Hobby pilots who take aerial photographs want a bare quadcopter frame that they can fit with their own motors, propellers, electronics, battery and camera. They buy it from model dealers. They fly in dry weather and land on grass or gravel, often with some sideways drift. After a crash they want to change a broken arm at the field with hex keys and a spanner. Motor leads must stay out of the propellers' reach, and nothing may shake loose at 9,000 to 12,000 rpm. Flight controllers share no hole pattern, so any make up to 36 mm wide must find a seat.

We are a small specialist maker. We have saws, a lathe, a milling machine, a CNC router, drill jigs and printers. Local firms mould, cast, bend, laser-cut and anodise for us, and stockists supply sheet, tube and fasteners.

| Item | Target or limit |
|---|---|
| Yearly volume | 2,000 frames |
| Works cost | €60, for a shop price near €150 |
| Motor diagonal | 350 mm |
| Propellers | 8 inch, at least 35 mm between tips |
| Motors | 2212 and 2216: M3 screws on a 16 x 19 mm cross or a 25 mm circle |
| Power board | M3, 30.5 mm square |
| Bare frame | 455 g at most |
| Take-off mass | 1.4 kg, of which battery and camera 0.7 kg |
| Thrust proof load | 20 N upward at each motor |
| Landing | 3 g; 35 N of drift, sideways or fore and aft, on one side of the gear, and sideways 70 mm fore or aft of its middle |
| Clear height for a hung camera | 120 mm |
| Standing | no tipping on a 20° slope, loaded |
| Carrying case, propellers off | 340 x 340 x 270 mm inside |

**Design reasoning**

**Where the motors go**

The diagonal is fixed at 350 mm, so the plan is about propeller room. On a square, neighbouring motors stand 350/√2 = 247.5 mm apart, and 203.2 mm propellers leave 44 mm between tips. A stretched rectangle on the same diagonal has two shorter sides, so I take the square X.

Folding arms would pack smaller, but the case takes the frame whole. Hinges would add mass and play for nothing, so the arms are fixed.

The proof load of 20 N acts at 175 mm from the centre. My first thought for an arm is a flat bar cut from sheet. A bar 16 mm wide and 4 mm thick has 64 mm² of section and a second moment of 85 mm⁴. A 16 mm tube with a 1 mm wall has 47 mm² and 1,331 mm⁴. The tube is lighter and sixteen times stiffer, and its 14 mm bore hides the motor leads.

Aluminium tube would be cheaper. But arms, legs and skids come to 72.2 cm³ of tube, and aluminium adds 1.15 g for each of them, or 83 g. With everything else near 296 g and carbon tube at 112 g, that gives 491 g against a limit of 455 g. So it is roll-wrapped carbon, ground outside to h9 so that it fits its clamps.

**Holding a tube without drilling it**

Bonded arms would be lightest, but a pilot couldn't change one at the field. I use split clamps. A single clamp at the root would have to hold 20 N x 115 mm = 2.3 N m within its own 5.5 mm, with a force pair above 400 N. Two clamps at 40.5 and 60 mm from the centre share it at 118 N and 138 N. Each has two M3 screws tightened to 330 N apiece. The tube sees 2,300/166 = 14 MPa at the outer clamp.

The clamps stand between two hub plates, which act as the flanges of a beam. The same clamps, 20 mm each side of the rotor axis between two small plates, make the motor box. The pair is 23 mm high, which leaves 3.5 mm between tube and plate for the heads of the motor's screws. That height also sets the gap in the hub. The halves stay 0.5 mm apart, so they squeeze the tube and not each other.

Tightened, a box's two clamps hold about 2 x 2 x 660 N x 0.2 x 8 mm = 4.2 N m, taking friction as 0.2. Thrust passes through the tube's axis. Even 20 N at the plate's edge, 16 mm off, asks only 0.32 N m. But nylon relaxes, and on friction alone a hard knock could turn the box. So the arm tube has a cut 3 mm wide across each end, and keys on the end clamps enter it, two at the root and two at the box. With every clamp slack, the 0.32 N m would put 21 N on each key, or 9 MPa on its 2.3 mm² of bearing. The keys' play lets a slack box lean by 0.4° at each end of the arm.

The cost aim settles how clamps are made. A frame has 32 halves. Milled from aluminium at perhaps €2 each, they would eat the whole €60. Moulded in PA6-GF30 they cost little once the tool is paid, and upper and lower halves are alike. Only the clamps at the two ends of each arm differ: their halves have the keys, and a lip as deep as the tube's wall. With the tube against both lips, the diagonal is set without measuring.

**The hub**

The hub plates are 110 mm square in 1.6 mm carbon-epoxy sheet of eight plies, routed. A full square would reach 78 mm along the arms, under propellers that sweep in to 73 mm. I cut its corners on a 136 mm circle, so they end at 68 mm. Windows near the centre pass leads up and down. The lower plate has the power board's four holes.

Two 55 mm decks stand off on bought aluminium posts, one 35 mm above for the flight controller and one 45 mm below for battery and camera. Both have strap slots instead of a hole pattern. One post length for all eight places would be simpler, but 35 mm below leaves the battery only 29 mm, and a thicker one would hang under the deck and take the camera's height.

**Standing and landing**

Loaded, the centre of mass lies no higher than the top plate, about 200 mm up. To stand on 20° the skids need 200 x tan 20° = 73 mm each side. Vertical legs under the hub can't reach that, since its edge is at 55 mm. Legs splayed by 19° from 37 mm out put the skids 188 mm apart.

A drift of 35 N, taken at the skid's axis, acts 165 mm below the hub, which makes 5.8 N m at the plate. At the socket's mouth, 156.5 mm up the leg from the skid, a leg with a 2 mm wall sees 35 x 156.5/275 = 20 MPa when the drift is fore and aft, and 23 MPa when it is sideways and 21 N of landing weight adds to it. The thick wall is there for its holes. A side load at the middle of a foam sleeve, 72 mm from the leg, twists the leg by 2.4 N m. The M3 cross bolt takes this as 170 N on each wall, or 28 MPa of bearing.

The socket is one closed nylon moulding. The leg pushes through it and stands on the bottom plate with its mitred end, so weight goes straight into the plate. The flange's screw pairs are 27 mm apart, so a sideways drift pulls each screw of one pair by about 107 N, or 124 N with that weight, against 250 N of tightening. Its waist passes the inner clamps' nuts, and wings carry the load outward.

At the foot, two equal nylon shells grip leg and skid together. Friction alone would let a skid turn after a hard landing, so pegs in the shells enter holes in both tubes. The skids are 10 mm tube, 250 mm long, with bought foam sleeves for gravel.

**Building and mending it**

Sheet parts are routed and tubes are sawn. Arms are cut across both ends in one jig, so that the cuts lie in line, and legs and skids are drilled in jigs. The nylon parts need four moulds. Fasteners are M3 with locknuts, and M2.5 with thread locker on the posts, because of vibration.

The hub is built upside down on a flat nest. The clamp screws stand in the top plate and locate the clamps, and the bottom plate, with its sockets, drops over them. Arms slide in over the keys to the lip and are tightened. Each motor box is built on the bench, slid on to its own lip, levelled on the nest within the keys' play and tightened. Legs with their skids follow, then the decks.

Leads enter an arm at its open outer end and come out in the open hub. To change an arm, the pilot slackens four screws at the root and four at the box.

**Check against the brief**

- Diagonal: met, 350 mm. Tip gap: met, 44 mm against 35 mm.
- Motors and power board: met. The slots span circles of 16 to 25 mm, and the board has its 30.5 mm square. A motor must be screwed on with its box off the arm, since the tube hides the screws; the owner then slides the box back over its keys, which level it.
- Flight controller: met; the strap slots leave 38 mm between them.
- Bare mass: met by estimate, about 408 g (tubes 112, sheet 80, nylon 78, steel 114, posts and foam 24), to be weighed.
- Take-off mass: not shown. Frame, battery and camera leave 292 g of the 1.4 kg for motors, propellers and electronics; a typical set must be added up, and the frame lightened if it weighs more.
- Thrust of 20 N: to be tested. In bending the tube sees 14 MPa of the several hundred that such carbon bears; its wall under the clamps, the plates and the clamps themselves need the proof.
- Landing at 3 g and 35 N of drift, with 1.4 kg on board: to be tested, above all the bottom plate round the sockets.
- Camera height of 120 mm: met, 125 mm under the lower deck's screw heads, enough even with the foam's 4.5 mm pressed flat, but only with a battery that fits above that deck, in 44 mm between the posts and 39 mm under the sockets' screws. A thicker one hangs below, and the target is then missed, so the buyer must be asked which battery has to fit.
- Slope: met, 25° sideways, with the centre of mass taken at 200 mm.
- Case: met, 299 x 299 x 240 mm in 340 x 340 x 270 mm, which leaves 32 mm above the upper deck for the flight controller.
- Arm change: met, eight screws and hand tools, if the motor's leads unplug at the hub, since they run through the arm; at the field the keys level the box.
- Leads: met, inside the arms but for a short loop at the motor, below the propeller.
- Loosening: to be tested in running, once the arms are stiffened as said below.
- Works cost at 2,000 a year: not costed; stock, mouldings with their four tools, and labour must be summed against the €60. The shared moulded clamp, sawn tube and flat plates serve it.

Some weak spots stay open. As the nylon relaxes, a hard knock falls more and more on the keys, and they bear on a tube wall only 1 mm thick. A tilted motor can bring the machine down on somebody, so before release the keys must hold in a knock test with the clamps slack. Nor do keys or lips stop a slack arm or box from sliding off outward. The model has no lock against that yet, and needs one, such as a cross pin, unless aged clamps prove to grip. The arm tube alone gives 0.13 mm under 20 N, or about 157 N/mm, so with 90 g at its end it would ring near 210 Hz, and the hub's give lowers that toward the motors' 150 to 200 Hz; that leaves no margin, so the arm tube and its clamps must grow in diameter, and then pass a ring test with motors fitted. The foot shells are sensitive to tolerance, since a large tube bends them more; they must be tried on tubes at both ends of h9. And the long clamp screws are heavy for what they do.

design.py (build123d, millimetres) builds the pieces and their assembly, and ends with product, the parts list, where each made piece names the folder of its shop programs. Its other words: bodies: what moves as one, the first standing still; joins: how the copies of a body hold; joints: a tree, each at 0 in the pose drawn; order: each copy with the way it comes from, and how far; carries: the load of its use; yearly: how many are made in a year; spec: the ratings, loads, sizes and flows of such a product; tools: tool points with their payload.

FILE: design.py
"""Quadcopter frame with fixed carbon tube arms, as it is sold: without motors, propellers or electrics."""

from math import cos, radians, tan

from build123d import *


# Stock
CARBON = "phenolic laminate"
CARBON_SHEET = "T300 3K twill carbon-epoxy sheet, 8 plies [0-90, 45, 0-90, 45]s, 45 GPa, 500 MPa, matt"
CARBON_TUBE = "T300 roll-wrapped carbon-epoxy tube, 0 and 90 plies under 3K twill, 70 GPa lengthwise, ground h9, matt"
NYLON = "PA6-GF30"  # clamps, sockets and tees, moulded black
SHEET = 1.6
TUBE_D, TUBE_WALL = 16, 1  # diameter of arms and legs, wall of arms and skids
LEG_WALL = 2  # bears the cross bolt and the tee's pegs
SKID_D, SKID_L = 10, 250

# M3 screws with locknuts. Each is tightened 0.15 N m beyond its nut's running torque (250 N), those of the clamps 0.2 N m (330 N)
M3, M3_HOLE = 3, 3.2
BUTTON_D, BUTTON_H, BUTTON_RIM, BUTTON_TOP_D, BUTTON_KEY, BUTTON_KEY_DEPTH = 5.7, 1.65, 0.25, 2.6, 2, 1.1
M3_CAP = dict(thread=M3, head=5.5, key=2.5)
NUT_AF, NUT_HEX_H, NUT_H, NUT_COLLAR_D, NUT_CROWN_R = 5.5, 2.4, 4, 5.2, 0.8
CLAMP_SCREW_L = 32  # stands 1.8 out of its nut, so that full threads lie in the nylon ring
LEG_BOLT_L, FLANGE_SCREW_L, EAR_SCREW_L, NECK_SCREW_L = 30, 12, 12, 16  # two pitches or more beyond their nuts

# M2.5 screws of the posts; tightened to 0.25 N m, with thread locker
POST_SCREW, POST_PITCH, TAP_DRILL, POST_HOLE, SHORT_SCREW_L = 2.5, 0.45, 2.05, 2.7, 6
POST_CAP = dict(thread=POST_SCREW, head=4.5, key=2)

# Arms
DIAGONAL = 350
ARM_ANGLES = (45, 135, 225, 315)
ROOT_CLAMPS = (40.5, 60)  # from the hub's centre; the inner one clears the posts' screw heads
BOX_CLAMP = 20  # each side of the rotor axis
ARM_L = 158  # between the lips of its end clamps
KEY_CUT_W, KEY_CUT_L, KEY_L = 3, 3.5, 3  # a cut across each end of the tube, and the end clamps' keys, which enter it and lock the arm and its box against turning

# Split clamp
CLAMP_W, CLAMP_H, CLAMP_T = 28, 23, 5.5  # as a pair
CLAMP_PITCH = 21
SPLIT = 0.5  # between the halves of clamps and tees, so that their screws bear on the tube
CLAMP_NOTCH = 0.4  # at the ends of the split
CLAMP_DRAFT, CLAMP_CORNER = 1, 0.5  # draft and rounded corners for the mould
CLAMP_LEAD, HOLE_LEAD = 0.6, 0.3  # ease the ends of the seat and of the screw holes
CLAMP_CORE_Y, CLAMP_CORE_D, CLAMP_CORE_DEPTH = 6.3, 2.2, 3  # under the plate

# Hub plates
HUB, HUB_CORNER_D, HUB_CORNER_R = 110, 136, 3
HUB_SLOT_W = 3
HUB_SLOTS = ((26, 26), (34, 30), (42, 36), (50, 42))  # distance from the centre, length
ARM_WINDOW_D = 11
TOP_LEAF = dict(web=4, size=17, inner=9, outer=12, centre=8)
BOTTOM_LEAF = dict(web=3, size=11, inner=6, outer=8, centre=5)
ROUTER_R = 1.1  # the cutter rounds the tips of the windows
BOARD_PITCH = 30.5  # standard 30.5 x 30.5, M3, for the power board, which is screwed on from below; the flight controller is strapped to the upper deck

# Decks and posts
DECK, DECK_CORNER_R, DECK_SLOT_W, FINE_SLOT_W = 55, 2.5, 2, 1.2
UPPER_SLOT_X, UPPER_SLOT_Y, UPPER_SLOT_L = 20, 21, 31
UPPER_PIN_X, UPPER_PIN_Y, UPPER_PIN_D = 17.5, 24.5, 2
UPPER_CENTRE_D = 4
UPPER_CROSS_AT, UPPER_CROSS_L, UPPER_CROSS_W = 7.5, 7, 1.5
UPPER_DIAMOND_AT, UPPER_DIAMOND_L = 15, 13
LOWER_SLOT_AT, LOWER_SLOT_L = 22, 35
LOWER_RAY_AT, LOWER_RAY_L = 15.5, 14
LOWER_APEX, LOWER_BASE, LOWER_BASE_W = 10, 18.5, 20
LOWER_OVAL_W, LOWER_OVAL_L, LOWER_OVAL_R = 9, 17, 3
POST_AT = 35  # on the arms' lines
POST_L, LOWER_POST_L = 35, 45  # the lower ones make room for the battery above its deck
POST_D, POST_END, POST_WAIST, POST_CHAMFER = 5.2, 8, 4, 0.3
KNURL_TEETH, KNURL_DEPTH = 16, 0.2
POST_THREAD, POST_DRILL = 5.5, 7.5  # depths

# Motor plate: takes 2212 and 2216 outrunners, M3 on a 16 x 19 cross, or on a 25 circle
MOTOR_PLATE_L, MOTOR_PLATE_W = 47, 32
MOTOR_CORNER_X, MOTOR_CORNER_Y, MOTOR_CORNER_R = 22.5, 13, 2.5
MOTOR_CENTRE_D = 8
MOTOR_BOLTS = (16, 25)
TIE_SLOT_AT, TIE_SLOT_W, TIE_SLOT_ARC = 17.5, 2.5, 36

# Landing gear
GEAR_H = 170  # underside of the hub to underside of the skid tube
TRACK, SPLAY = 188, 19
LEG_L = 161  # along its axis; the upper end is mitred and stands on the bottom plate
FOAM_D, FOAM_L, FOAM_EDGE_R, FOAM_INSET = 19, 96, 1.5, 5
FOAM_BORE = 9  # stretches over the skid
FOAM_GROOVES, GROOVE_R, GROOVE_DEPTH = 5, 2, 1.5

# Leg socket: one closed sleeve on a flange; the cross bolt pins the leg and draws the sleeve in on it. Lengths run down the leg from the hub's underside
SOCKET_D, SOCKET_L, SOCKET_BOLT, SOCKET_PAD_D, SOCKET_PAD = 21, 18, 13, 7, 11
SOCKET_BORE, SOCKET_LEAD, SOCKET_BLEND = 16.05, 0.5, 1  # a push fit on the leg
# Its flange, from the hub's centre: it passes the inner clamps' nuts, and its wings carry a landing's moment out to the clamps
FLANGE_INNER, FLANGE_WAIST, FLANGE_WING, FLANGE_OUTER = 19.5, 40.5, 45, 54
FLANGE_W, WING_W, FLANGE_T, FLANGE_R, FLANGE_DRAFT = 33, 54, 4.5, 3, 0.6
FLANGE_SCREWS = ((23.5, 12.5), (50.5, 23))  # and their mirror images
PILOT_D, PILOT_H, PILOT_TAPER = 3.1, 1.5, 22  # two tapered pegs that locate it in the bottom plate
DRAFT, CORE_DRAFT = 1.5, 3

# Tee; heights run up the leg from the skid's axis
TEE_WALL, TEE_SKID_WALL, TEE_H, TEE_SHOULDER, TEE_NECK_D = 1.6, 2, 27, 14, 12.5
TEE_L = SKID_L - 2 * (FOAM_INSET + FOAM_L)  # along the skid; the foam sleeves are pushed on as far as its ends
TEE_SHOULDER_R, TEE_BLEND, TEE_LEAD = 20, 1.5, 0.3
EAR_Y, EAR_Z, EAR_H, EAR_REACH, EAR_FACE, EAR_R, EAR_BLEND = 13, 21.5, 8, 17, 3.5, 2.5, 1
EAR_HEEL = 1.5  # the ears meet at their tips, so the screws pull the shells round the leg and don't bend them
NECK_SCREW_Z = 9
NECK_SEAT, NUT_POCKET_AF, NUT_POCKET_R = 5, 5.7, 0.5
NECK_CORE_Y, NECK_CORE_W, NECK_CORE_H, NECK_CORE_DEPTH = 4.5, 2.4, 4.6, 2.8
# Pegs in each half enter holes in leg and skid: they set and keep the skid's heading and its middle
LEG_PEG_HOLE, LEG_PEG_AT, LEG_PEG_CORE = 5, 6.5, 2  # from the leg's lower end
LEG_END_GAP = 0.5  # the pegs alone set the leg's depth, so its sawn end stays clear of the seat's floor
SKID_PEG_HOLE = 3
PEG_PLAY, PEG_LEAD = 0.1, 0.3

# Places that follow from the sizes
MOTOR_AT = DIAGONAL / 2
BOX_ENDS = (MOTOR_AT - BOX_CLAMP, MOTOR_AT + BOX_CLAMP)
ARM_STOP = (BOX_ENDS[1] - ROOT_CLAMPS[0] - ARM_L) / 2  # the lip in an end clamp; with the tube against both lips, the diagonal is set
ARM_END = BOX_ENDS[1] - ARM_STOP
SKID_Z = FOAM_D / 2
HUB_Z = SKID_Z - SKID_D / 2 + GEAR_H
ARM_Z = HUB_Z + SHEET + CLAMP_H / 2
TOP_Z = ARM_Z + CLAMP_H / 2
UPPER_DECK_Z = TOP_Z + SHEET + POST_L
LOWER_DECK_Z = HUB_Z - LOWER_POST_L - SHEET
SOCKET_X = TRACK / 2 - (HUB_Z - SKID_Z) * tan(radians(SPLAY))
FLANGE_HOLES = [(x - SOCKET_X, side * y) for x, y in FLANGE_SCREWS for side in (-1, 1)]
PILOTS = [(x - SOCKET_X, 0) for x, _ in FLANGE_SCREWS]
LEG_END = (HUB_Z - SKID_Z) / cos(radians(SPLAY)) - LEG_L
TEE_SEAT = LEG_END - LEG_END_GAP
FOAM_PITCH = FOAM_L / (FOAM_GROOVES + 1)
LEG_PLANE = Plane.XY.rotated((0, 180 - SPLAY, 0))  # in the socket: z runs down the leg
BOLT_PLANE = Plane(LEG_PLANE.offset(SOCKET_BOLT).origin, z_dir=(0, 1, 0))
TEE_SPLIT = Plane.YZ.offset(SPLIT / 2)
ON_BASE = (Align.CENTER, Align.CENTER, Align.MIN)
UNDER_BASE = (Align.CENTER, Align.CENTER, Align.MAX)


def on_arms(radius):
    """One place on each arm's line."""
    return PolarLocations(radius, len(ARM_ANGLES), ARM_ANGLES[0])


def hub_blank(leaf):
    """What both hub plates share: outline, clamp and post holes, wire windows."""
    with BuildSketch() as window:
        with Locations((leaf["web"] / 2, leaf["web"] / 2)):
            Rectangle(leaf["size"], leaf["size"], align=Align.MIN)
        along, across = Axis((0, 0, 0), (1, 1, 0)), Axis((0, 0, 0), (1, -1, 0))
        fillet(window.vertices().sort_by(along)[0], leaf["inner"])
        fillet(window.vertices().sort_by(along)[-1], leaf["outer"])
        first, *_, last = window.vertices().sort_by(across)
        fillet([first, last], ROUTER_R)
    with BuildSketch() as blank:
        Rectangle(HUB, HUB)
        Circle(HUB_CORNER_D / 2, mode=Mode.INTERSECT)
        fillet(blank.vertices(), HUB_CORNER_R)
        for radius in ROOT_CLAMPS:
            with on_arms(radius), GridLocations(0, CLAMP_PITCH, 1, 2):
                Circle(M3_HOLE / 2, mode=Mode.SUBTRACT)
        with on_arms(POST_AT):
            Circle(POST_HOLE / 2, mode=Mode.SUBTRACT)
        with on_arms(sum(ROOT_CLAMPS) / 2):
            Circle(ARM_WINDOW_D / 2, mode=Mode.SUBTRACT)
        Circle(leaf["centre"] / 2, mode=Mode.SUBTRACT)
        with PolarLocations(0, 4):
            add(window.sketch, mode=Mode.SUBTRACT)
    return blank.sketch


def make_top_plate():
    blank = hub_blank(TOP_LEAF)
    with BuildPart() as plate:
        with BuildSketch():
            add(blank)
            for distance, length in HUB_SLOTS:
                with PolarLocations(distance, 4):
                    SlotOverall(length, HUB_SLOT_W, rotation=90, mode=Mode.SUBTRACT)
        extrude(amount=SHEET)
    return plate.part


def make_bottom_plate():
    blank = hub_blank(BOTTOM_LEAF)
    with BuildPart() as plate:
        with BuildSketch():
            add(blank)
            for distance, length in HUB_SLOTS:
                with PolarLocations(distance, 2, 90):
                    SlotOverall(length, HUB_SLOT_W, rotation=90, mode=Mode.SUBTRACT)
            with GridLocations(BOARD_PITCH, BOARD_PITCH, 2, 2):
                Circle(M3_HOLE / 2, mode=Mode.SUBTRACT)
            # Screw and pilot holes of the leg sockets
            with PolarLocations(SOCKET_X, 2), Locations(*FLANGE_HOLES, *PILOTS):
                Circle(M3_HOLE / 2, mode=Mode.SUBTRACT)
        extrude(amount=SHEET)
    return plate.part


def make_upper_deck():
    with BuildPart() as deck:
        with BuildSketch():
            RectangleRounded(DECK, DECK, DECK_CORNER_R)
            with on_arms(POST_AT):
                Circle(POST_HOLE / 2, mode=Mode.SUBTRACT)
            # Strap slots and tie holes
            with PolarLocations(UPPER_SLOT_X, 2), Locations(Rot(Z=90)):
                SlotOverall(UPPER_SLOT_L, DECK_SLOT_W, mode=Mode.SUBTRACT)
            with PolarLocations(UPPER_SLOT_Y, 2, 90), Locations(Rot(Z=90)):
                SlotOverall(UPPER_SLOT_L, DECK_SLOT_W, mode=Mode.SUBTRACT)
            with GridLocations(2 * UPPER_PIN_X, 2 * UPPER_PIN_Y, 2, 2):
                Circle(UPPER_PIN_D / 2, mode=Mode.SUBTRACT)
            # Centre hole in a cross and a diamond of slits
            Circle(UPPER_CENTRE_D / 2, mode=Mode.SUBTRACT)
            with PolarLocations(UPPER_CROSS_AT, 4):
                SlotOverall(UPPER_CROSS_L, UPPER_CROSS_W, mode=Mode.SUBTRACT)
            with on_arms(UPPER_DIAMOND_AT):
                SlotOverall(UPPER_DIAMOND_L, FINE_SLOT_W, rotation=90, mode=Mode.SUBTRACT)
        extrude(amount=SHEET)
    return deck.part


def make_lower_deck():
    with BuildSketch() as window:
        Polygon((LOWER_APEX, 0), (LOWER_BASE, -LOWER_BASE_W / 2), (LOWER_BASE, LOWER_BASE_W / 2), align=None)
        fillet(window.vertices(), ROUTER_R)
    with BuildSketch() as oval:
        with BuildLine():
            for side in (-1, 1):
                ThreePointArc((0, -LOWER_OVAL_L / 2), (side * LOWER_OVAL_W / 2, 0), (0, LOWER_OVAL_L / 2))
        make_face()
        fillet(oval.vertices(), LOWER_OVAL_R)
    with BuildPart() as deck:
        with BuildSketch():
            RectangleRounded(DECK, DECK, DECK_CORNER_R)
            with on_arms(POST_AT):
                Circle(POST_HOLE / 2, mode=Mode.SUBTRACT)
            # Battery strap slots
            with PolarLocations(LOWER_SLOT_AT, 4):
                SlotOverall(LOWER_SLOT_L, DECK_SLOT_W, rotation=90, mode=Mode.SUBTRACT)
            # Windows between the crossed webs, and a slit in each web
            add(oval.sketch, mode=Mode.SUBTRACT)
            with PolarLocations(0, 4):
                add(window.sketch, mode=Mode.SUBTRACT)
            with on_arms(LOWER_RAY_AT):
                SlotOverall(LOWER_RAY_L, FINE_SLOT_W, mode=Mode.SUBTRACT)
        extrude(amount=SHEET)
    return deck.part


def make_motor_plate():
    x, y = MOTOR_CORNER_X, MOTOR_CORNER_Y
    near, far = MOTOR_BOLTS
    with BuildPart() as plate:
        with BuildSketch() as outline:
            with BuildLine():
                for side in (-1, 1):
                    ThreePointArc((-x, side * y), (0, side * MOTOR_PLATE_W / 2), (x, side * y))
                    ThreePointArc((side * x, -y), (side * MOTOR_PLATE_L / 2, 0), (side * x, y))
            make_face()
            fillet(outline.vertices(), MOTOR_CORNER_R)
            with GridLocations(2 * BOX_CLAMP, CLAMP_PITCH, 2, 2):
                Circle(M3_HOLE / 2, mode=Mode.SUBTRACT)
            # Motor face: room for the shaft's circlip, and four screw slots
            Circle(MOTOR_CENTRE_D / 2, mode=Mode.SUBTRACT)
            with PolarLocations((near + far) / 4, 4, 45):
                SlotCenterToCenter((far - near) / 2, M3_HOLE, mode=Mode.SUBTRACT)
            # Curved slots for cable ties
            for middle in (0, 180):
                with BuildLine(mode=Mode.PRIVATE) as spine:
                    CenterArc((0, 0), TIE_SLOT_AT, middle - TIE_SLOT_ARC / 2, TIE_SLOT_ARC)
                SlotArc(spine.edge(), TIE_SLOT_W, mode=Mode.SUBTRACT)
        extrude(amount=SHEET)
    return plate.part


def tube(diameter, wall, length):
    with BuildPart() as stock:
        with BuildSketch():
            Circle(diameter / 2)
            Circle(diameter / 2 - wall, mode=Mode.SUBTRACT)
        extrude(amount=length)
    return stock.part


def make_arm_tube():
    """The cuts across its ends take the keys of the end clamps."""
    stock = tube(TUBE_D, TUBE_WALL, ARM_L)
    with BuildPart() as arm:
        add(stock)
        with Locations((0, 0, 0), (0, 0, ARM_L)):
            Box(2 * TUBE_D, KEY_CUT_W, 2 * KEY_CUT_L, mode=Mode.SUBTRACT)
    return arm.part


def make_skid_tube():
    stock = tube(SKID_D, TUBE_WALL, SKID_L)
    with BuildPart() as skid:
        add(stock)
        with Locations((0, 0, SKID_L / 2)):
            Cylinder(SKID_PEG_HOLE / 2, 2 * SKID_D, rotation=(0, 90, 0), mode=Mode.SUBTRACT)
    return skid.part


def make_leg_tube():
    """z = 0 is the middle of the mitred upper end."""
    stock = tube(TUBE_D, LEG_WALL, LEG_L + TUBE_D)
    with BuildPart() as leg:
        with Locations((0, 0, -TUBE_D)):
            add(stock)
        split(bisect_by=Plane.XY.rotated((0, SPLAY, 0)))
        # Holes for the cross bolt, and square to it for the tee's pegs
        with Locations((0, 0, SOCKET_BOLT)):
            Cylinder(M3_HOLE / 2, 2 * TUBE_D, rotation=(90, 0, 0), mode=Mode.SUBTRACT)
        with Locations((0, 0, LEG_L - LEG_PEG_AT)):
            Cylinder(LEG_PEG_HOLE / 2, 2 * TUBE_D, rotation=(0, 90, 0), mode=Mode.SUBTRACT)
    return leg.part


def clamp_cores():
    """The room that pins form from a clamp half's back: two screw holes with their lead-ins, and two cores that keep the wall even."""
    r, back = M3_HOLE / 2, CLAMP_H / 2
    flare = (back - SPLIT / 2) * tan(radians(CLAMP_DRAFT / 2))
    with BuildPart() as pins:
        with BuildSketch(Plane.YZ), Locations((CLAMP_PITCH / 2, 0)):
            Polygon((0, SPLIT / 2 + HOLE_LEAD), (r, SPLIT / 2 + HOLE_LEAD), (r + flare, back - HOLE_LEAD), (r + flare + HOLE_LEAD, back), (0, back), align=None)
        revolve(axis=Axis((0, CLAMP_PITCH / 2, 0), (0, 0, 1)))
        with BuildSketch(Plane.XY.offset(back)), Locations((0, CLAMP_CORE_Y)):
            Circle(CLAMP_CORE_D / 2)
        extrude(amount=CLAMP_CORE_DEPTH, dir=(0, 0, -1), taper=CORE_DRAFT)
        mirror(about=Plane.XZ)
    return pins.part


def clamp_block(stop):
    """An upper half; the tube runs along x through the origin. With stop, a lip as deep as the tube's wall closes the seat toward -x, and a key stands beside it."""
    r, flat = TUBE_D / 2, CLAMP_T / 2 - CLAMP_LEAD
    flare = r + CLAMP_T - flat
    inner_end = [(ARM_STOP, r), (ARM_STOP, r - TUBE_WALL), (-CLAMP_T, r - TUBE_WALL)] if stop else [(-flat, r), (-CLAMP_T, flare)]
    cores = clamp_cores()
    with BuildPart() as clamp:
        with BuildSketch(Plane.XY.offset(CLAMP_H / 2)):
            RectangleRounded(CLAMP_T, CLAMP_W, CLAMP_CORNER)
        extrude(amount=(CLAMP_H - SPLIT) / 2, dir=(0, 0, -1), taper=CLAMP_DRAFT)
        for side in (-1, 1):
            split(bisect_by=Plane((0, side * CLAMP_W / 2, SPLIT / 2 + CLAMP_NOTCH), z_dir=(0, -side, 2)))
        # Tube seat, eased so that the tube slides in and its fibres aren't cut
        with BuildSketch():
            Polygon((-CLAMP_T, 0), (CLAMP_T, 0), (CLAMP_T, flare), (flat, r), *inner_end, align=None)
        revolve(axis=Axis.X, mode=Mode.SUBTRACT)
        if stop:
            with Locations((ARM_STOP, 0, r - TUBE_WALL + PEG_PLAY)):
                Box(KEY_L, KEY_CUT_W - PEG_PLAY, 2 * TUBE_WALL, align=(Align.MIN, Align.CENTER, Align.MIN))
        # Screw holes, by which the half is threaded onto its two screws
        add(cores, mode=Mode.SUBTRACT)
        with Locations((0, 0, SPLIT / 2)), GridLocations(0, CLAMP_PITCH, 1, 2):
            Cone(M3_HOLE / 2 + HOLE_LEAD, M3_HOLE / 2, HOLE_LEAD, align=ON_BASE, mode=Mode.SUBTRACT)
    return clamp.part


def make_clamp_half():
    return clamp_block(stop=False)


def make_stop_clamp_half():
    """The clamp at either end of an arm."""
    return clamp_block(stop=True)


def make_post(length):
    """A catalogue standoff."""
    r, waist, c = POST_D / 2, POST_WAIST / 2, POST_CHAMFER
    with BuildPart() as post:
        with BuildSketch(Plane.XZ):
            Polygon((POST_SCREW / 2, 0), (r - c, 0), (r, c), (r, POST_END), (waist, POST_END + r - waist), (waist, length / 2), (0, length / 2),
                    (0, POST_DRILL), (TAP_DRILL / 2, POST_DRILL), (TAP_DRILL / 2, POST_THREAD), (POST_SCREW / 2, POST_THREAD), align=None)
        revolve(axis=Axis.Z)
        # The knurl is drawn straight
        with BuildSketch(), PolarLocations(r, KNURL_TEETH, 180 / KNURL_TEETH):
            RegularPolygon(KNURL_DEPTH, 4)
        extrude(amount=length / 2, mode=Mode.SUBTRACT)
        mirror(about=Plane.XY.offset(length / 2))
    return post.part


def socket_seat():
    """The leg's seat, with an eased mouth; z runs down the leg."""
    r = SOCKET_BORE / 2
    with BuildPart() as room:
        with BuildSketch(Plane.XZ):
            Polygon((0, -TUBE_D), (r, -TUBE_D), (r, SOCKET_L - 2 * SOCKET_LEAD), (r + SOCKET_LEAD, SOCKET_L), (0, SOCKET_L), align=None)
        revolve(axis=Axis.Z)
    return room.part


def flange_under(y):
    """The flange's thickness, which falls by its draft toward front and rear."""
    return FLANGE_T - abs(y) * tan(radians(FLANGE_DRAFT))


def socket_moulding():
    """A socket before its flange is drilled; it is drafted from y = 0."""
    lean = tan(radians(DRAFT))
    waist, wing = FLANGE_W / 2, WING_W / 2
    side = [(FLANGE_OUTER - lean * wing, wing), (FLANGE_WING, wing), (FLANGE_WAIST, waist), (FLANGE_INNER + lean * waist, waist)]
    seat = socket_seat()
    with BuildPart() as socket:
        # Flange
        with BuildSketch(Plane((-SOCKET_X, 0, -FLANGE_T))) as flange:
            Polygon((FLANGE_OUTER, 0), *side, (FLANGE_INNER, 0), *[(x, -y) for x, y in reversed(side)], align=None)
            fillet(flange.vertices().filter_by(lambda v: abs(v.Y) > 1), FLANGE_R)
        extrude(amount=FLANGE_T)
        with BuildSketch(Plane.YZ):
            Polygon((-WING_W, -flange_under(WING_W)), (0, -FLANGE_T), (WING_W, -flange_under(WING_W)), (WING_W, 0), (-WING_W, 0), align=None)
        extrude(amount=FLANGE_OUTER, both=True, mode=Mode.INTERSECT)
        # Sleeve, which leans outward
        with BuildPart():
            with Locations(LEG_PLANE.offset(-FLANGE_T)):
                Cylinder(SOCKET_D / 2, SOCKET_L + FLANGE_T, rotation=(0, 0, 180), align=ON_BASE)
            split(bisect_by=Plane.XY.offset(-FLANGE_T / 2), keep=Keep.BOTTOM)
        fillet(socket.edges().filter_by(GeomType.ELLIPSE).filter_by(lambda e: e.length > 3 * FLANGE_R), SOCKET_BLEND)
        # Pads under the cross bolt's head and nut
        for way in (-1, 1):
            with BuildSketch(BOLT_PLANE.offset(way * SOCKET_PAD)):
                Circle(SOCKET_PAD_D / 2)
            extrude(amount=TUBE_D / 4, dir=(0, -way, 0), taper=-CORE_DRAFT)
        with Locations(LEG_PLANE):
            add(seat, mode=Mode.SUBTRACT)
        with Locations(BOLT_PLANE):
            Cylinder(M3_HOLE / 2, 2 * SOCKET_PAD, mode=Mode.SUBTRACT)
        with BuildSketch(), Locations(*PILOTS):
            Circle(PILOT_D / 2)
        extrude(amount=PILOT_H, taper=PILOT_TAPER)
    return socket.part


def make_leg_socket():
    """The same for both legs. The origin is where the leg's axis meets the hub's underside; the leg leans toward +x."""
    moulding = socket_moulding()
    with BuildPart() as socket:
        add(moulding)
        with Locations(*FLANGE_HOLES):
            Cylinder(M3_HOLE / 2, FLANGE_T, align=UNDER_BASE, mode=Mode.SUBTRACT)
    return socket.part


def tee_seats():
    """The room inside a tee: seats for skid and leg, less their pegs, and cores that keep the wall even."""
    r = TUBE_D / 2
    leg_peg = Plane((r - LEG_WALL, 0, LEG_END + LEG_PEG_AT), z_dir=(1, 0, 0))
    skid_peg = Plane.YZ.offset(SKID_D / 2 - TUBE_WALL - 2 * PEG_LEAD)
    with BuildPart() as room:
        # Leg seat, with a lead-in and a drafted floor
        with BuildSketch(Plane.XZ.rotated((0, 0, 180))):
            Polygon((0, NECK_SCREW_Z), (r, NECK_SCREW_Z), (r, TEE_H - 2 * TEE_LEAD), (r + TEE_LEAD, TEE_H), (r + TEE_LEAD, 2 * TEE_H), (0, 2 * TEE_H), align=None)
        revolve(axis=Axis.Z)
        split(bisect_by=Plane((r, 0, TEE_SEAT), z_dir=(-tan(radians(CORE_DRAFT)), 0, 1)))
        Cylinder(SKID_D / 2, 2 * TEE_L, rotation=(90, 0, 180))
        with BuildSketch(TEE_SPLIT):
            with Locations((-NECK_CORE_Y, NECK_SCREW_Z), (NECK_CORE_Y, NECK_SCREW_Z)):
                SlotOverall(NECK_CORE_H, NECK_CORE_W, rotation=90)
        extrude(amount=NECK_CORE_DEPTH, taper=2 * CORE_DRAFT)
        # Pegs with chamfered tips; the leg's is hollow
        for tip, hole in ((leg_peg, LEG_PEG_HOLE), (skid_peg, SKID_PEG_HOLE)):
            with BuildPart(mode=Mode.SUBTRACT) as peg:
                with Locations(tip):
                    Cylinder((hole - PEG_PLAY) / 2, 2 * LEG_WALL, align=ON_BASE)
                chamfer(peg.edges().sort_by(Axis.X)[0], PEG_LEAD)
        with BuildSketch(leg_peg):
            Circle(LEG_PEG_CORE / 2)
        extrude(amount=LEG_WALL, taper=CORE_DRAFT)
    return room.part


def make_tee_half():
    """The skid runs along y through the origin, the leg up z; the split faces -x."""
    r_leg, r_skid = TUBE_D / 2 + TEE_WALL, SKID_D / 2 + TEE_SKID_WALL
    seats = tee_seats()
    with BuildPart() as tee:
        # Leg sleeve and neck, blended into the skid sleeve
        with BuildSketch(Plane.XZ.rotated((0, 0, 180))):
            Polygon((0, 0), (TEE_NECK_D / 2, 0), (r_leg, TEE_SHOULDER), (r_leg, TEE_H), (0, TEE_H), align=None)
        revolve(axis=Axis.Z)
        fillet(tee.edges().filter_by(GeomType.CIRCLE).sort_by(Axis.Z)[1], TEE_SHOULDER_R)
        Cylinder(r_skid, TEE_L, rotation=(90, 0, 180))
        fillet(tee.edges().filter_by(GeomType.BSPLINE), TEE_BLEND)
        # One half, its ends drafted from the split
        with BuildSketch(TEE_SPLIT):
            with Locations((0, TEE_H)):
                Rectangle(TEE_L, 2 * TEE_H, align=(Align.CENTER, Align.MAX))
        extrude(amount=TUBE_D, taper=DRAFT, mode=Mode.INTERSECT)
        # Ears, and the heels at their tips
        with BuildSketch(TEE_SPLIT):
            with Locations((0, EAR_Z)):
                RectangleRounded(2 * EAR_REACH, EAR_H, EAR_R)
        extrude(amount=EAR_FACE - SPLIT / 2, taper=CORE_DRAFT)
        fillet(tee.edges(Select.NEW).filter_by(lambda e: e.center().X > SPLIT and e.center().Y ** 2 + e.center().X ** 2 < (r_leg + SPLIT) ** 2), EAR_BLEND)
        with BuildSketch(Plane.YZ):
            with Locations((0, EAR_Z)):
                RectangleRounded(2 * EAR_REACH, EAR_H, EAR_R)
                Rectangle(2 * (EAR_REACH - EAR_HEEL), EAR_H, mode=Mode.SUBTRACT)
        extrude(amount=SPLIT / 2)
        add(seats, mode=Mode.SUBTRACT)
        # Screw holes; the neck's pocket takes a head or holds a nut
        with BuildSketch(TEE_SPLIT):
            with Locations((-EAR_Y, EAR_Z), (EAR_Y, EAR_Z), (0, NECK_SCREW_Z)):
                Circle(M3_HOLE / 2)
        extrude(amount=NECK_SEAT, mode=Mode.SUBTRACT)
        with BuildSketch(Plane.YZ.offset(NECK_SEAT)) as pocket:
            with Locations((0, NECK_SCREW_Z)):
                RegularPolygon(NUT_POCKET_AF / 2, 6, major_radius=False)
            fillet(pocket.vertices(), NUT_POCKET_R)
        extrude(amount=r_leg, taper=-CORE_DRAFT, mode=Mode.SUBTRACT)
    return tee.part


def make_foam_sleeve():
    """A catalogue sleeve for landing skids."""
    with BuildPart() as sleeve:
        with BuildSketch(Plane.XZ) as section:
            with Locations((FOAM_BORE / 2, 0)):
                Rectangle((FOAM_D - FOAM_BORE) / 2, FOAM_L, align=Align.MIN)
            fillet(section.vertices().group_by(Axis.X)[-1], FOAM_EDGE_R)
            with Locations((FOAM_D / 2 - GROOVE_DEPTH + GROOVE_R, FOAM_L / 2)), GridLocations(0, FOAM_PITCH, 1, FOAM_GROOVES):
                Circle(GROOVE_R, mode=Mode.SUBTRACT)
        revolve(axis=Axis.Z)
    return sleeve.part


def make_button_screw(length):
    """ISO 7380."""
    with BuildPart() as screw:
        with BuildSketch(Plane.XZ):
            with BuildLine():
                Polyline((BUTTON_TOP_D / 2, BUTTON_H), (0, BUTTON_H), (0, -length), (M3 / 2, -length), (M3 / 2, 0), (BUTTON_D / 2, 0), (BUTTON_D / 2, BUTTON_RIM))
                RadiusArc((BUTTON_D / 2, BUTTON_RIM), (BUTTON_TOP_D / 2, BUTTON_H), -BUTTON_D / 2)
            make_face()
        revolve(axis=Axis.Z)
        with BuildSketch(Plane.XY.offset(BUTTON_H)):
            RegularPolygon(BUTTON_KEY / 2, 6, major_radius=False)
        extrude(amount=-BUTTON_KEY_DEPTH, mode=Mode.SUBTRACT)
    return screw.part


def make_cap_screw(length, thread, head, key):
    """ISO 4762; the head is as high as the thread is thick."""
    with BuildPart() as screw:
        Cylinder(head / 2, thread, align=ON_BASE)
        chamfer(screw.edges().sort_by(Axis.Z)[-1], thread / 10)
        Cylinder(thread / 2, length, align=UNDER_BASE)
        with BuildSketch(Plane.XY.offset(thread)):
            RegularPolygon(key / 2, 6, major_radius=False)
        extrude(amount=-thread / 2, mode=Mode.SUBTRACT)
    return screw.part


def make_locknut():
    """ISO 10511."""
    with BuildPart() as nut:
        with BuildSketch():
            RegularPolygon(NUT_AF / 2, 6, major_radius=False)
        extrude(amount=NUT_HEX_H)
        Cylinder(NUT_COLLAR_D / 2, NUT_H, align=ON_BASE)
        fillet(nut.edges().sort_by(Axis.Z)[-1], NUT_CROWN_R)
        Cylinder(M3 / 2, NUT_H, align=ON_BASE, mode=Mode.SUBTRACT)
    return nut.part


# Places of the copies
FLIP = Rot(X=180)
ARMS = [Pos(Z=ARM_Z) * Rot(Z=angle) for angle in ARM_ANGLES]
STOP_CLAMPS = [arm * Pos(X=ROOT_CLAMPS[0]) for arm in ARMS] + [arm * Pos(X=BOX_ENDS[1]) * Rot(Z=180) for arm in ARMS]
CLAMPS = [arm * Pos(X=x) for x in (ROOT_CLAMPS[1], BOX_ENDS[0]) for arm in ARMS]
CLAMP_HOLES = [arm * Pos(x, y, 0) for ends in (ROOT_CLAMPS, BOX_ENDS) for arm in ARMS for x in ends for y in (-CLAMP_PITCH / 2, CLAMP_PITCH / 2)]
OVER_PLATE = Pos(Z=CLAMP_H / 2 + SHEET)
LOWER_POSTS, POSTS = ([Pos(Z=z) * Rot(Z=angle) * Pos(X=POST_AT) for angle in ARM_ANGLES] for z in (HUB_Z - LOWER_POST_L, TOP_Z + SHEET))
SIDES = [Rot(Z=0), Rot(Z=180)]  # right, left
SOCKETS = [side * Pos(SOCKET_X, 0, HUB_Z) for side in SIDES]
LEG_BOLTS = [Pos((socket * LEG_PLANE.offset(SOCKET_BOLT).location).position) * Rot(X=90) for socket in SOCKETS]
TEES = [side * Pos(TRACK / 2, 0, SKID_Z) * Rot(Y=-SPLAY) for side in SIDES]
EARS = [tee * Pos(0, y, EAR_Z) * Rot(Y=90) for tee in TEES for y in (-EAR_Y, EAR_Y)]
NECKS = [tee * Pos(Z=NECK_SCREW_Z) * Rot(Y=90) * Rot(Z=90) for tee in TEES]

if __name__ == "__main__":
    top_plate, bottom_plate, motor_plate = make_top_plate(), make_bottom_plate(), make_motor_plate()
    upper_deck, lower_deck = make_upper_deck(), make_lower_deck()
    post, lower_post = make_post(POST_L), make_post(LOWER_POST_L)
    arm_tube, leg_tube, skid_tube = make_arm_tube(), make_leg_tube(), make_skid_tube()
    clamp_half, tee_half, foam_sleeve = make_clamp_half(), make_tee_half(), make_foam_sleeve()
    stop_clamp_half, leg_socket = make_stop_clamp_half(), make_leg_socket()
    clamp_screw, flange_screw, ear_screw = (make_button_screw(length) for length in (CLAMP_SCREW_L, FLANGE_SCREW_L, EAR_SCREW_L))
    leg_bolt, neck_screw = (make_cap_screw(length, **M3_CAP) for length in (LEG_BOLT_L, NECK_SCREW_L))
    short_screw, locknut = make_cap_screw(SHORT_SCREW_L, **POST_CAP), make_locknut()
    assembly = Compound(children=[
        Location((0, 0, HUB_Z)) * bottom_plate,  # Bottom plate-1
        Location((0, 0, TOP_Z)) * top_plate,  # Top plate-1
        Location((0, 0, UPPER_DECK_Z)) * upper_deck,  # Upper deck-1
        Location((0, 0, LOWER_DECK_Z)) * lower_deck,  # Lower deck-1
        *[place * post for place in POSTS],  # Post
        *[place * lower_post for place in LOWER_POSTS],  # Lower post
        *[place * Pos(Z=LOWER_POST_L + SHEET) * short_screw for place in LOWER_POSTS],  # Short screw
        *[place * Pos(Z=POST_L + SHEET) * short_screw for place in POSTS],  # Short screw
        *[place * FLIP * Pos(Z=SHEET) * short_screw for place in LOWER_POSTS + POSTS],  # Short screw
        *[arm * Pos(X=ARM_END - ARM_L) * Rot(Y=90) * arm_tube for arm in ARMS],  # Arm tube
        *[place * stop_clamp_half for place in STOP_CLAMPS],  # Stop clamp half
        *[place * FLIP * stop_clamp_half for place in STOP_CLAMPS],  # Stop clamp half
        *[place * clamp_half for place in CLAMPS],  # Clamp half
        *[place * FLIP * clamp_half for place in CLAMPS],  # Clamp half
        *[arm * Pos(MOTOR_AT, 0, CLAMP_H / 2) * motor_plate for arm in ARMS],  # Motor plate
        *[arm * FLIP * Pos(MOTOR_AT, 0, CLAMP_H / 2) * motor_plate for arm in ARMS],  # Motor plate
        *[place * OVER_PLATE * clamp_screw for place in CLAMP_HOLES],  # Clamp screw
        *[place * FLIP * OVER_PLATE * locknut for place in CLAMP_HOLES],  # Locknut
        *[place * leg_socket for place in SOCKETS],  # Leg socket
        *[place * LEG_PLANE.location * leg_tube for place in SOCKETS],  # Leg tube
        *[place * Pos(Z=SOCKET_PAD) * leg_bolt for place in LEG_BOLTS],  # Leg bolt
        *[place * FLIP * Pos(Z=SOCKET_PAD) * locknut for place in LEG_BOLTS],  # Locknut
        *[tee * side * tee_half for tee in TEES for side in SIDES],  # Tee half
        *[place * Pos(Z=EAR_FACE) * ear_screw for place in EARS],  # Ear screw
        *[place * FLIP * Pos(Z=EAR_FACE) * locknut for place in EARS],  # Locknut
        *[place * Pos(Z=NECK_SEAT) * neck_screw for place in NECKS],  # Neck screw
        *[place * FLIP * Pos(Z=NECK_SEAT) * locknut for place in NECKS],  # Locknut
        *[place * Pos(x, y, -flange_under(y)) * FLIP * flange_screw for place in SOCKETS for x, y in FLANGE_HOLES],  # Flange screw
        *[place * Pos(x, y, SHEET) * locknut for place in SOCKETS for x, y in FLANGE_HOLES],  # Locknut
        *[tee * Rot(X=90) * Pos(Z=-SKID_L / 2) * skid_tube for tee in TEES],  # Skid tube
        *[tee * Rot(X=end) * Pos(Z=SKID_L / 2 - FOAM_INSET - FOAM_L) * foam_sleeve for tee in TEES for end in (90, -90)],  # Foam sleeve
    ])


def copies(piece, first, count=1):
    """Names of copies that follow each other in the assembly."""
    return [f"{piece}-{first + k}" for k in range(count)]


def way(place, x, y, z):
    """A direction given in a place's own axes."""
    return list((place * Pos(x, y, z)).position - place.position)


def put(names, direction, travel):
    return {"put": names, "from": list(direction), "travel": travel}


UP, DOWN, FRONT, REAR = (0, 0, 1), (0, 0, -1), (0, -1, 0), (0, 1, 0)
CORNERS = ("rear right", "rear left", "front left", "front right")
LEGS = ("right leg", "left leg")
BOXES = [dict(upper=copies("Clamp half", 5 + k) + copies("Stop clamp half", 5 + k), lower=copies("Clamp half", 13 + k) + copies("Stop clamp half", 13 + k),
              top=copies("Motor plate", 1 + k), bottom=copies("Motor plate", 5 + k),
              screws=copies("Clamp screw", 17 + 4 * k, 4), nuts=copies("Locknut", 17 + 4 * k, 4)) for k in range(len(ARMS))]


def box_steps(box):
    """Built upside down on the bench: the screws stand in the plate and locate all that follows. The nuts stay slack until the box is on its tube."""
    return [{"put": box["top"]}, put(box["screws"], UP, 35), put(box["upper"], DOWN, 35), put(box["lower"], DOWN, 25), put(box["bottom"], DOWN, 15), put(box["nuts"], DOWN, 10)]


def leg_steps(k):
    """One tee half lies in a nest, and both tubes are laid on its pegs."""
    outward, inward, right, left = way(TEES[k], 1, 0, 0), way(TEES[k], -1, 0, 0), way(TEES[k], 0, 1, 0), way(TEES[k], 0, -1, 0)
    return [{"put": copies("Tee half", 2 + 2 * k)}, put(copies("Locknut", 39 + k), inward, 10),
            put(copies("Leg tube", 1 + k) + copies("Skid tube", 1 + k), outward, 15), put(copies("Tee half", 1 + 2 * k), outward, 15),
            put(copies("Neck screw", 1 + k) + copies("Ear screw", 1 + 2 * k, 2), outward, 20), put(copies("Locknut", 35 + 2 * k, 2), inward, 10),
            put(copies("Foam sleeve", 1 + 2 * k), left, 105), put(copies("Foam sleeve", 2 + 2 * k), right, 105)]


def standoff(length):
    return {"bought": f"knurled aluminium standoff M{POST_SCREW} x {length}, female-female", "material": "aluminium 6061-T6", "finish": "black anodised",
            "threads": [{"male": False, "d": POST_SCREW, "pitch": POST_PITCH, "from": [0, 0, z], "to": [0, 0, abs(z - POST_THREAD)]} for z in (0, length)]}


def nylon(folder):
    return {"folder": folder, "material": NYLON, "finish": "black plastic"}


def bought(name):
    return {"bought": name, "finish": "blackened steel"}


def carbon(folder):
    return {"folder": folder, "material": CARBON, "finish": "#26272a plastic"}


product = {
    "name": "Carbon fibre quadcopter frame",
    "yearly": 2000,
    "pieces": {
        "Bottom plate": carbon("bottom_plate"),
        "Top plate": carbon("top_plate"),
        "Upper deck": carbon("upper_deck"),
        "Lower deck": carbon("lower_deck"),
        "Motor plate": carbon("motor_plate"),
        "Arm tube": carbon("arm_tube"),
        "Leg tube": carbon("leg_tube"),
        "Skid tube": carbon("skid_tube"),
        "Clamp half": nylon("clamp_half"),
        "Stop clamp half": nylon("stop_clamp_half"),
        "Leg socket": nylon("leg_socket"),
        "Tee half": nylon("tee_half"),
        "Post": standoff(POST_L),
        "Lower post": standoff(LOWER_POST_L),
        "Foam sleeve": {"bought": f"grooved foam sleeve {FOAM_D} x {FOAM_L} for a {SKID_D} mm landing skid", "material": "foam", "finish": "black foam"},
        "Clamp screw": bought(f"ISO7380 M{M3}x{CLAMP_SCREW_L}"),
        "Flange screw": bought(f"ISO7380 M{M3}x{FLANGE_SCREW_L}"),
        "Ear screw": bought(f"ISO7380 M{M3}x{EAR_SCREW_L}"),
        "Neck screw": bought(f"ISO4762 M{M3}x{NECK_SCREW_L}"),
        "Leg bolt": bought(f"ISO4762 M{M3}x{LEG_BOLT_L}"),
        "Short screw": bought(f"ISO4762 M{POST_SCREW}x{SHORT_SCREW_L}"),
        "Locknut": bought(f"ISO10511 M{M3}"),
    },
    "bodies": {"frame": ["Bottom plate-1"]},
    "joins": [
        *[[f"Clamp half-{1 + k}", f"Arm tube-{1 + k}", "clamp"] for k in range(len(ARMS))],
        *[[box["upper"][0], f"Arm tube-{1 + k}", "clamp"] for k, box in enumerate(BOXES)],
        # The foam is stretched over the skid by hand
        *[[sleeve, f"Skid tube-{1 + k}", "press"] for k in range(len(TEES)) for sleeve in copies("Foam sleeve", 1 + 2 * k, 2)],
    ],
    # The frame is sold without drives, so it has no rails or cables. Arms and motor boxes pull out when their screws are slack, but nothing moves in use:
    # lips and keys set them, and they are listed with the frame
    "joints": [],
    "order": [
        # The hub is built upside down on a flat nest, which has holes for the posts and carries the screws' heads; the screws locate all that follows
        {"put": ["Top plate-1"]},
        put(copies("Post", 1, 4), UP, 10), put(copies("Short screw", 13, 4), DOWN, 10), put(copies("Clamp screw", 1, 16), UP, 35),
        put(copies("Stop clamp half", 1, 4) + copies("Clamp half", 1, 4), DOWN, 35), put(copies("Stop clamp half", 9, 4) + copies("Clamp half", 9, 4), DOWN, 25),
        {"group": "bottom", "steps": [{"put": ["Bottom plate-1"]}, put(copies("Leg socket", 1, 2), DOWN, 10), put(copies("Flange screw", 1, 8), DOWN, 15), put(copies("Locknut", 41, 8), UP, 10),
                                      put(copies("Lower post", 1, 4), DOWN, 10), put(copies("Short screw", 1, 4), UP, 10)]},
        put(["@bottom"], DOWN, 15), put(copies("Locknut", 1, 16), DOWN, 10),
        # Each arm slides into its slack clamps as far as the lip, and is clamped
        *[put(copies("Arm tube", 1 + k), way(arm, 1, 0, 0), 35) for k, arm in enumerate(ARMS)],
        # Each box slides on until its lip meets the tube's end, with its keys in the cut; four pads of the nest, level with the top plate, square it while it is clamped
        *[{"group": f"{corner} box", "steps": box_steps(box)} for corner, box in zip(CORNERS, BOXES)],
        *[put([f"@{corner} box"], way(arm, 1, 0, 0), 50) for corner, arm in zip(CORNERS, ARMS)],
        *[{"group": leg, "steps": leg_steps(k)} for k, leg in enumerate(LEGS)],
        *[put([f"@{leg}"], way(tee, 0, 0, -1), 25) for leg, tee in zip(LEGS, TEES)],
        put(["Leg bolt-1", "Leg bolt-2"], FRONT, 35), put(copies("Locknut", 33, 2), REAR, 10),
        put(["Lower deck-1"], DOWN, 10), put(copies("Short screw", 9, 4), DOWN, 10),
        put(["Upper deck-1"], UP, 10), put(copies("Short screw", 5, 4), UP, 10),
    ],
    "tools": [{"on": "Lower deck-1", "at": [0, 0, LOWER_DECK_Z], "payload_kg": 0.7}],  # battery and a small camera, estimated
    "carries": [{"on": ["Lower deck-1"], "newtons": 21}, {"on": ["Top plate-1"], "newtons": 21}],  # 1.4 kg landing at 3 g, half of it on the lower deck
    "spec": {
        "mates": [["Bottom plate-1", f"holes {BOARD_PITCH}"]],
        "grams": 455,
        "loads": [
            *[{"on": box["top"][0], "newtons": 20, "way": list(UP)} for box in BOXES],  # twice a motor's peak thrust
            *[{"on": "Skid tube-1", "newtons": 35, "way": list(drift), "at": list(TEES[0].position)} for drift in (REAR, (1, 0, 0))],  # a landing with drift
            {"on": "Skid tube-2", "newtons": 35, "way": [1, 0, 0], "at": list((TEES[1] * Pos(Y=SKID_L / 2 - FOAM_INSET - FOAM_L / 2)).position)},  # the same, on one sleeve
        ],
    },
}
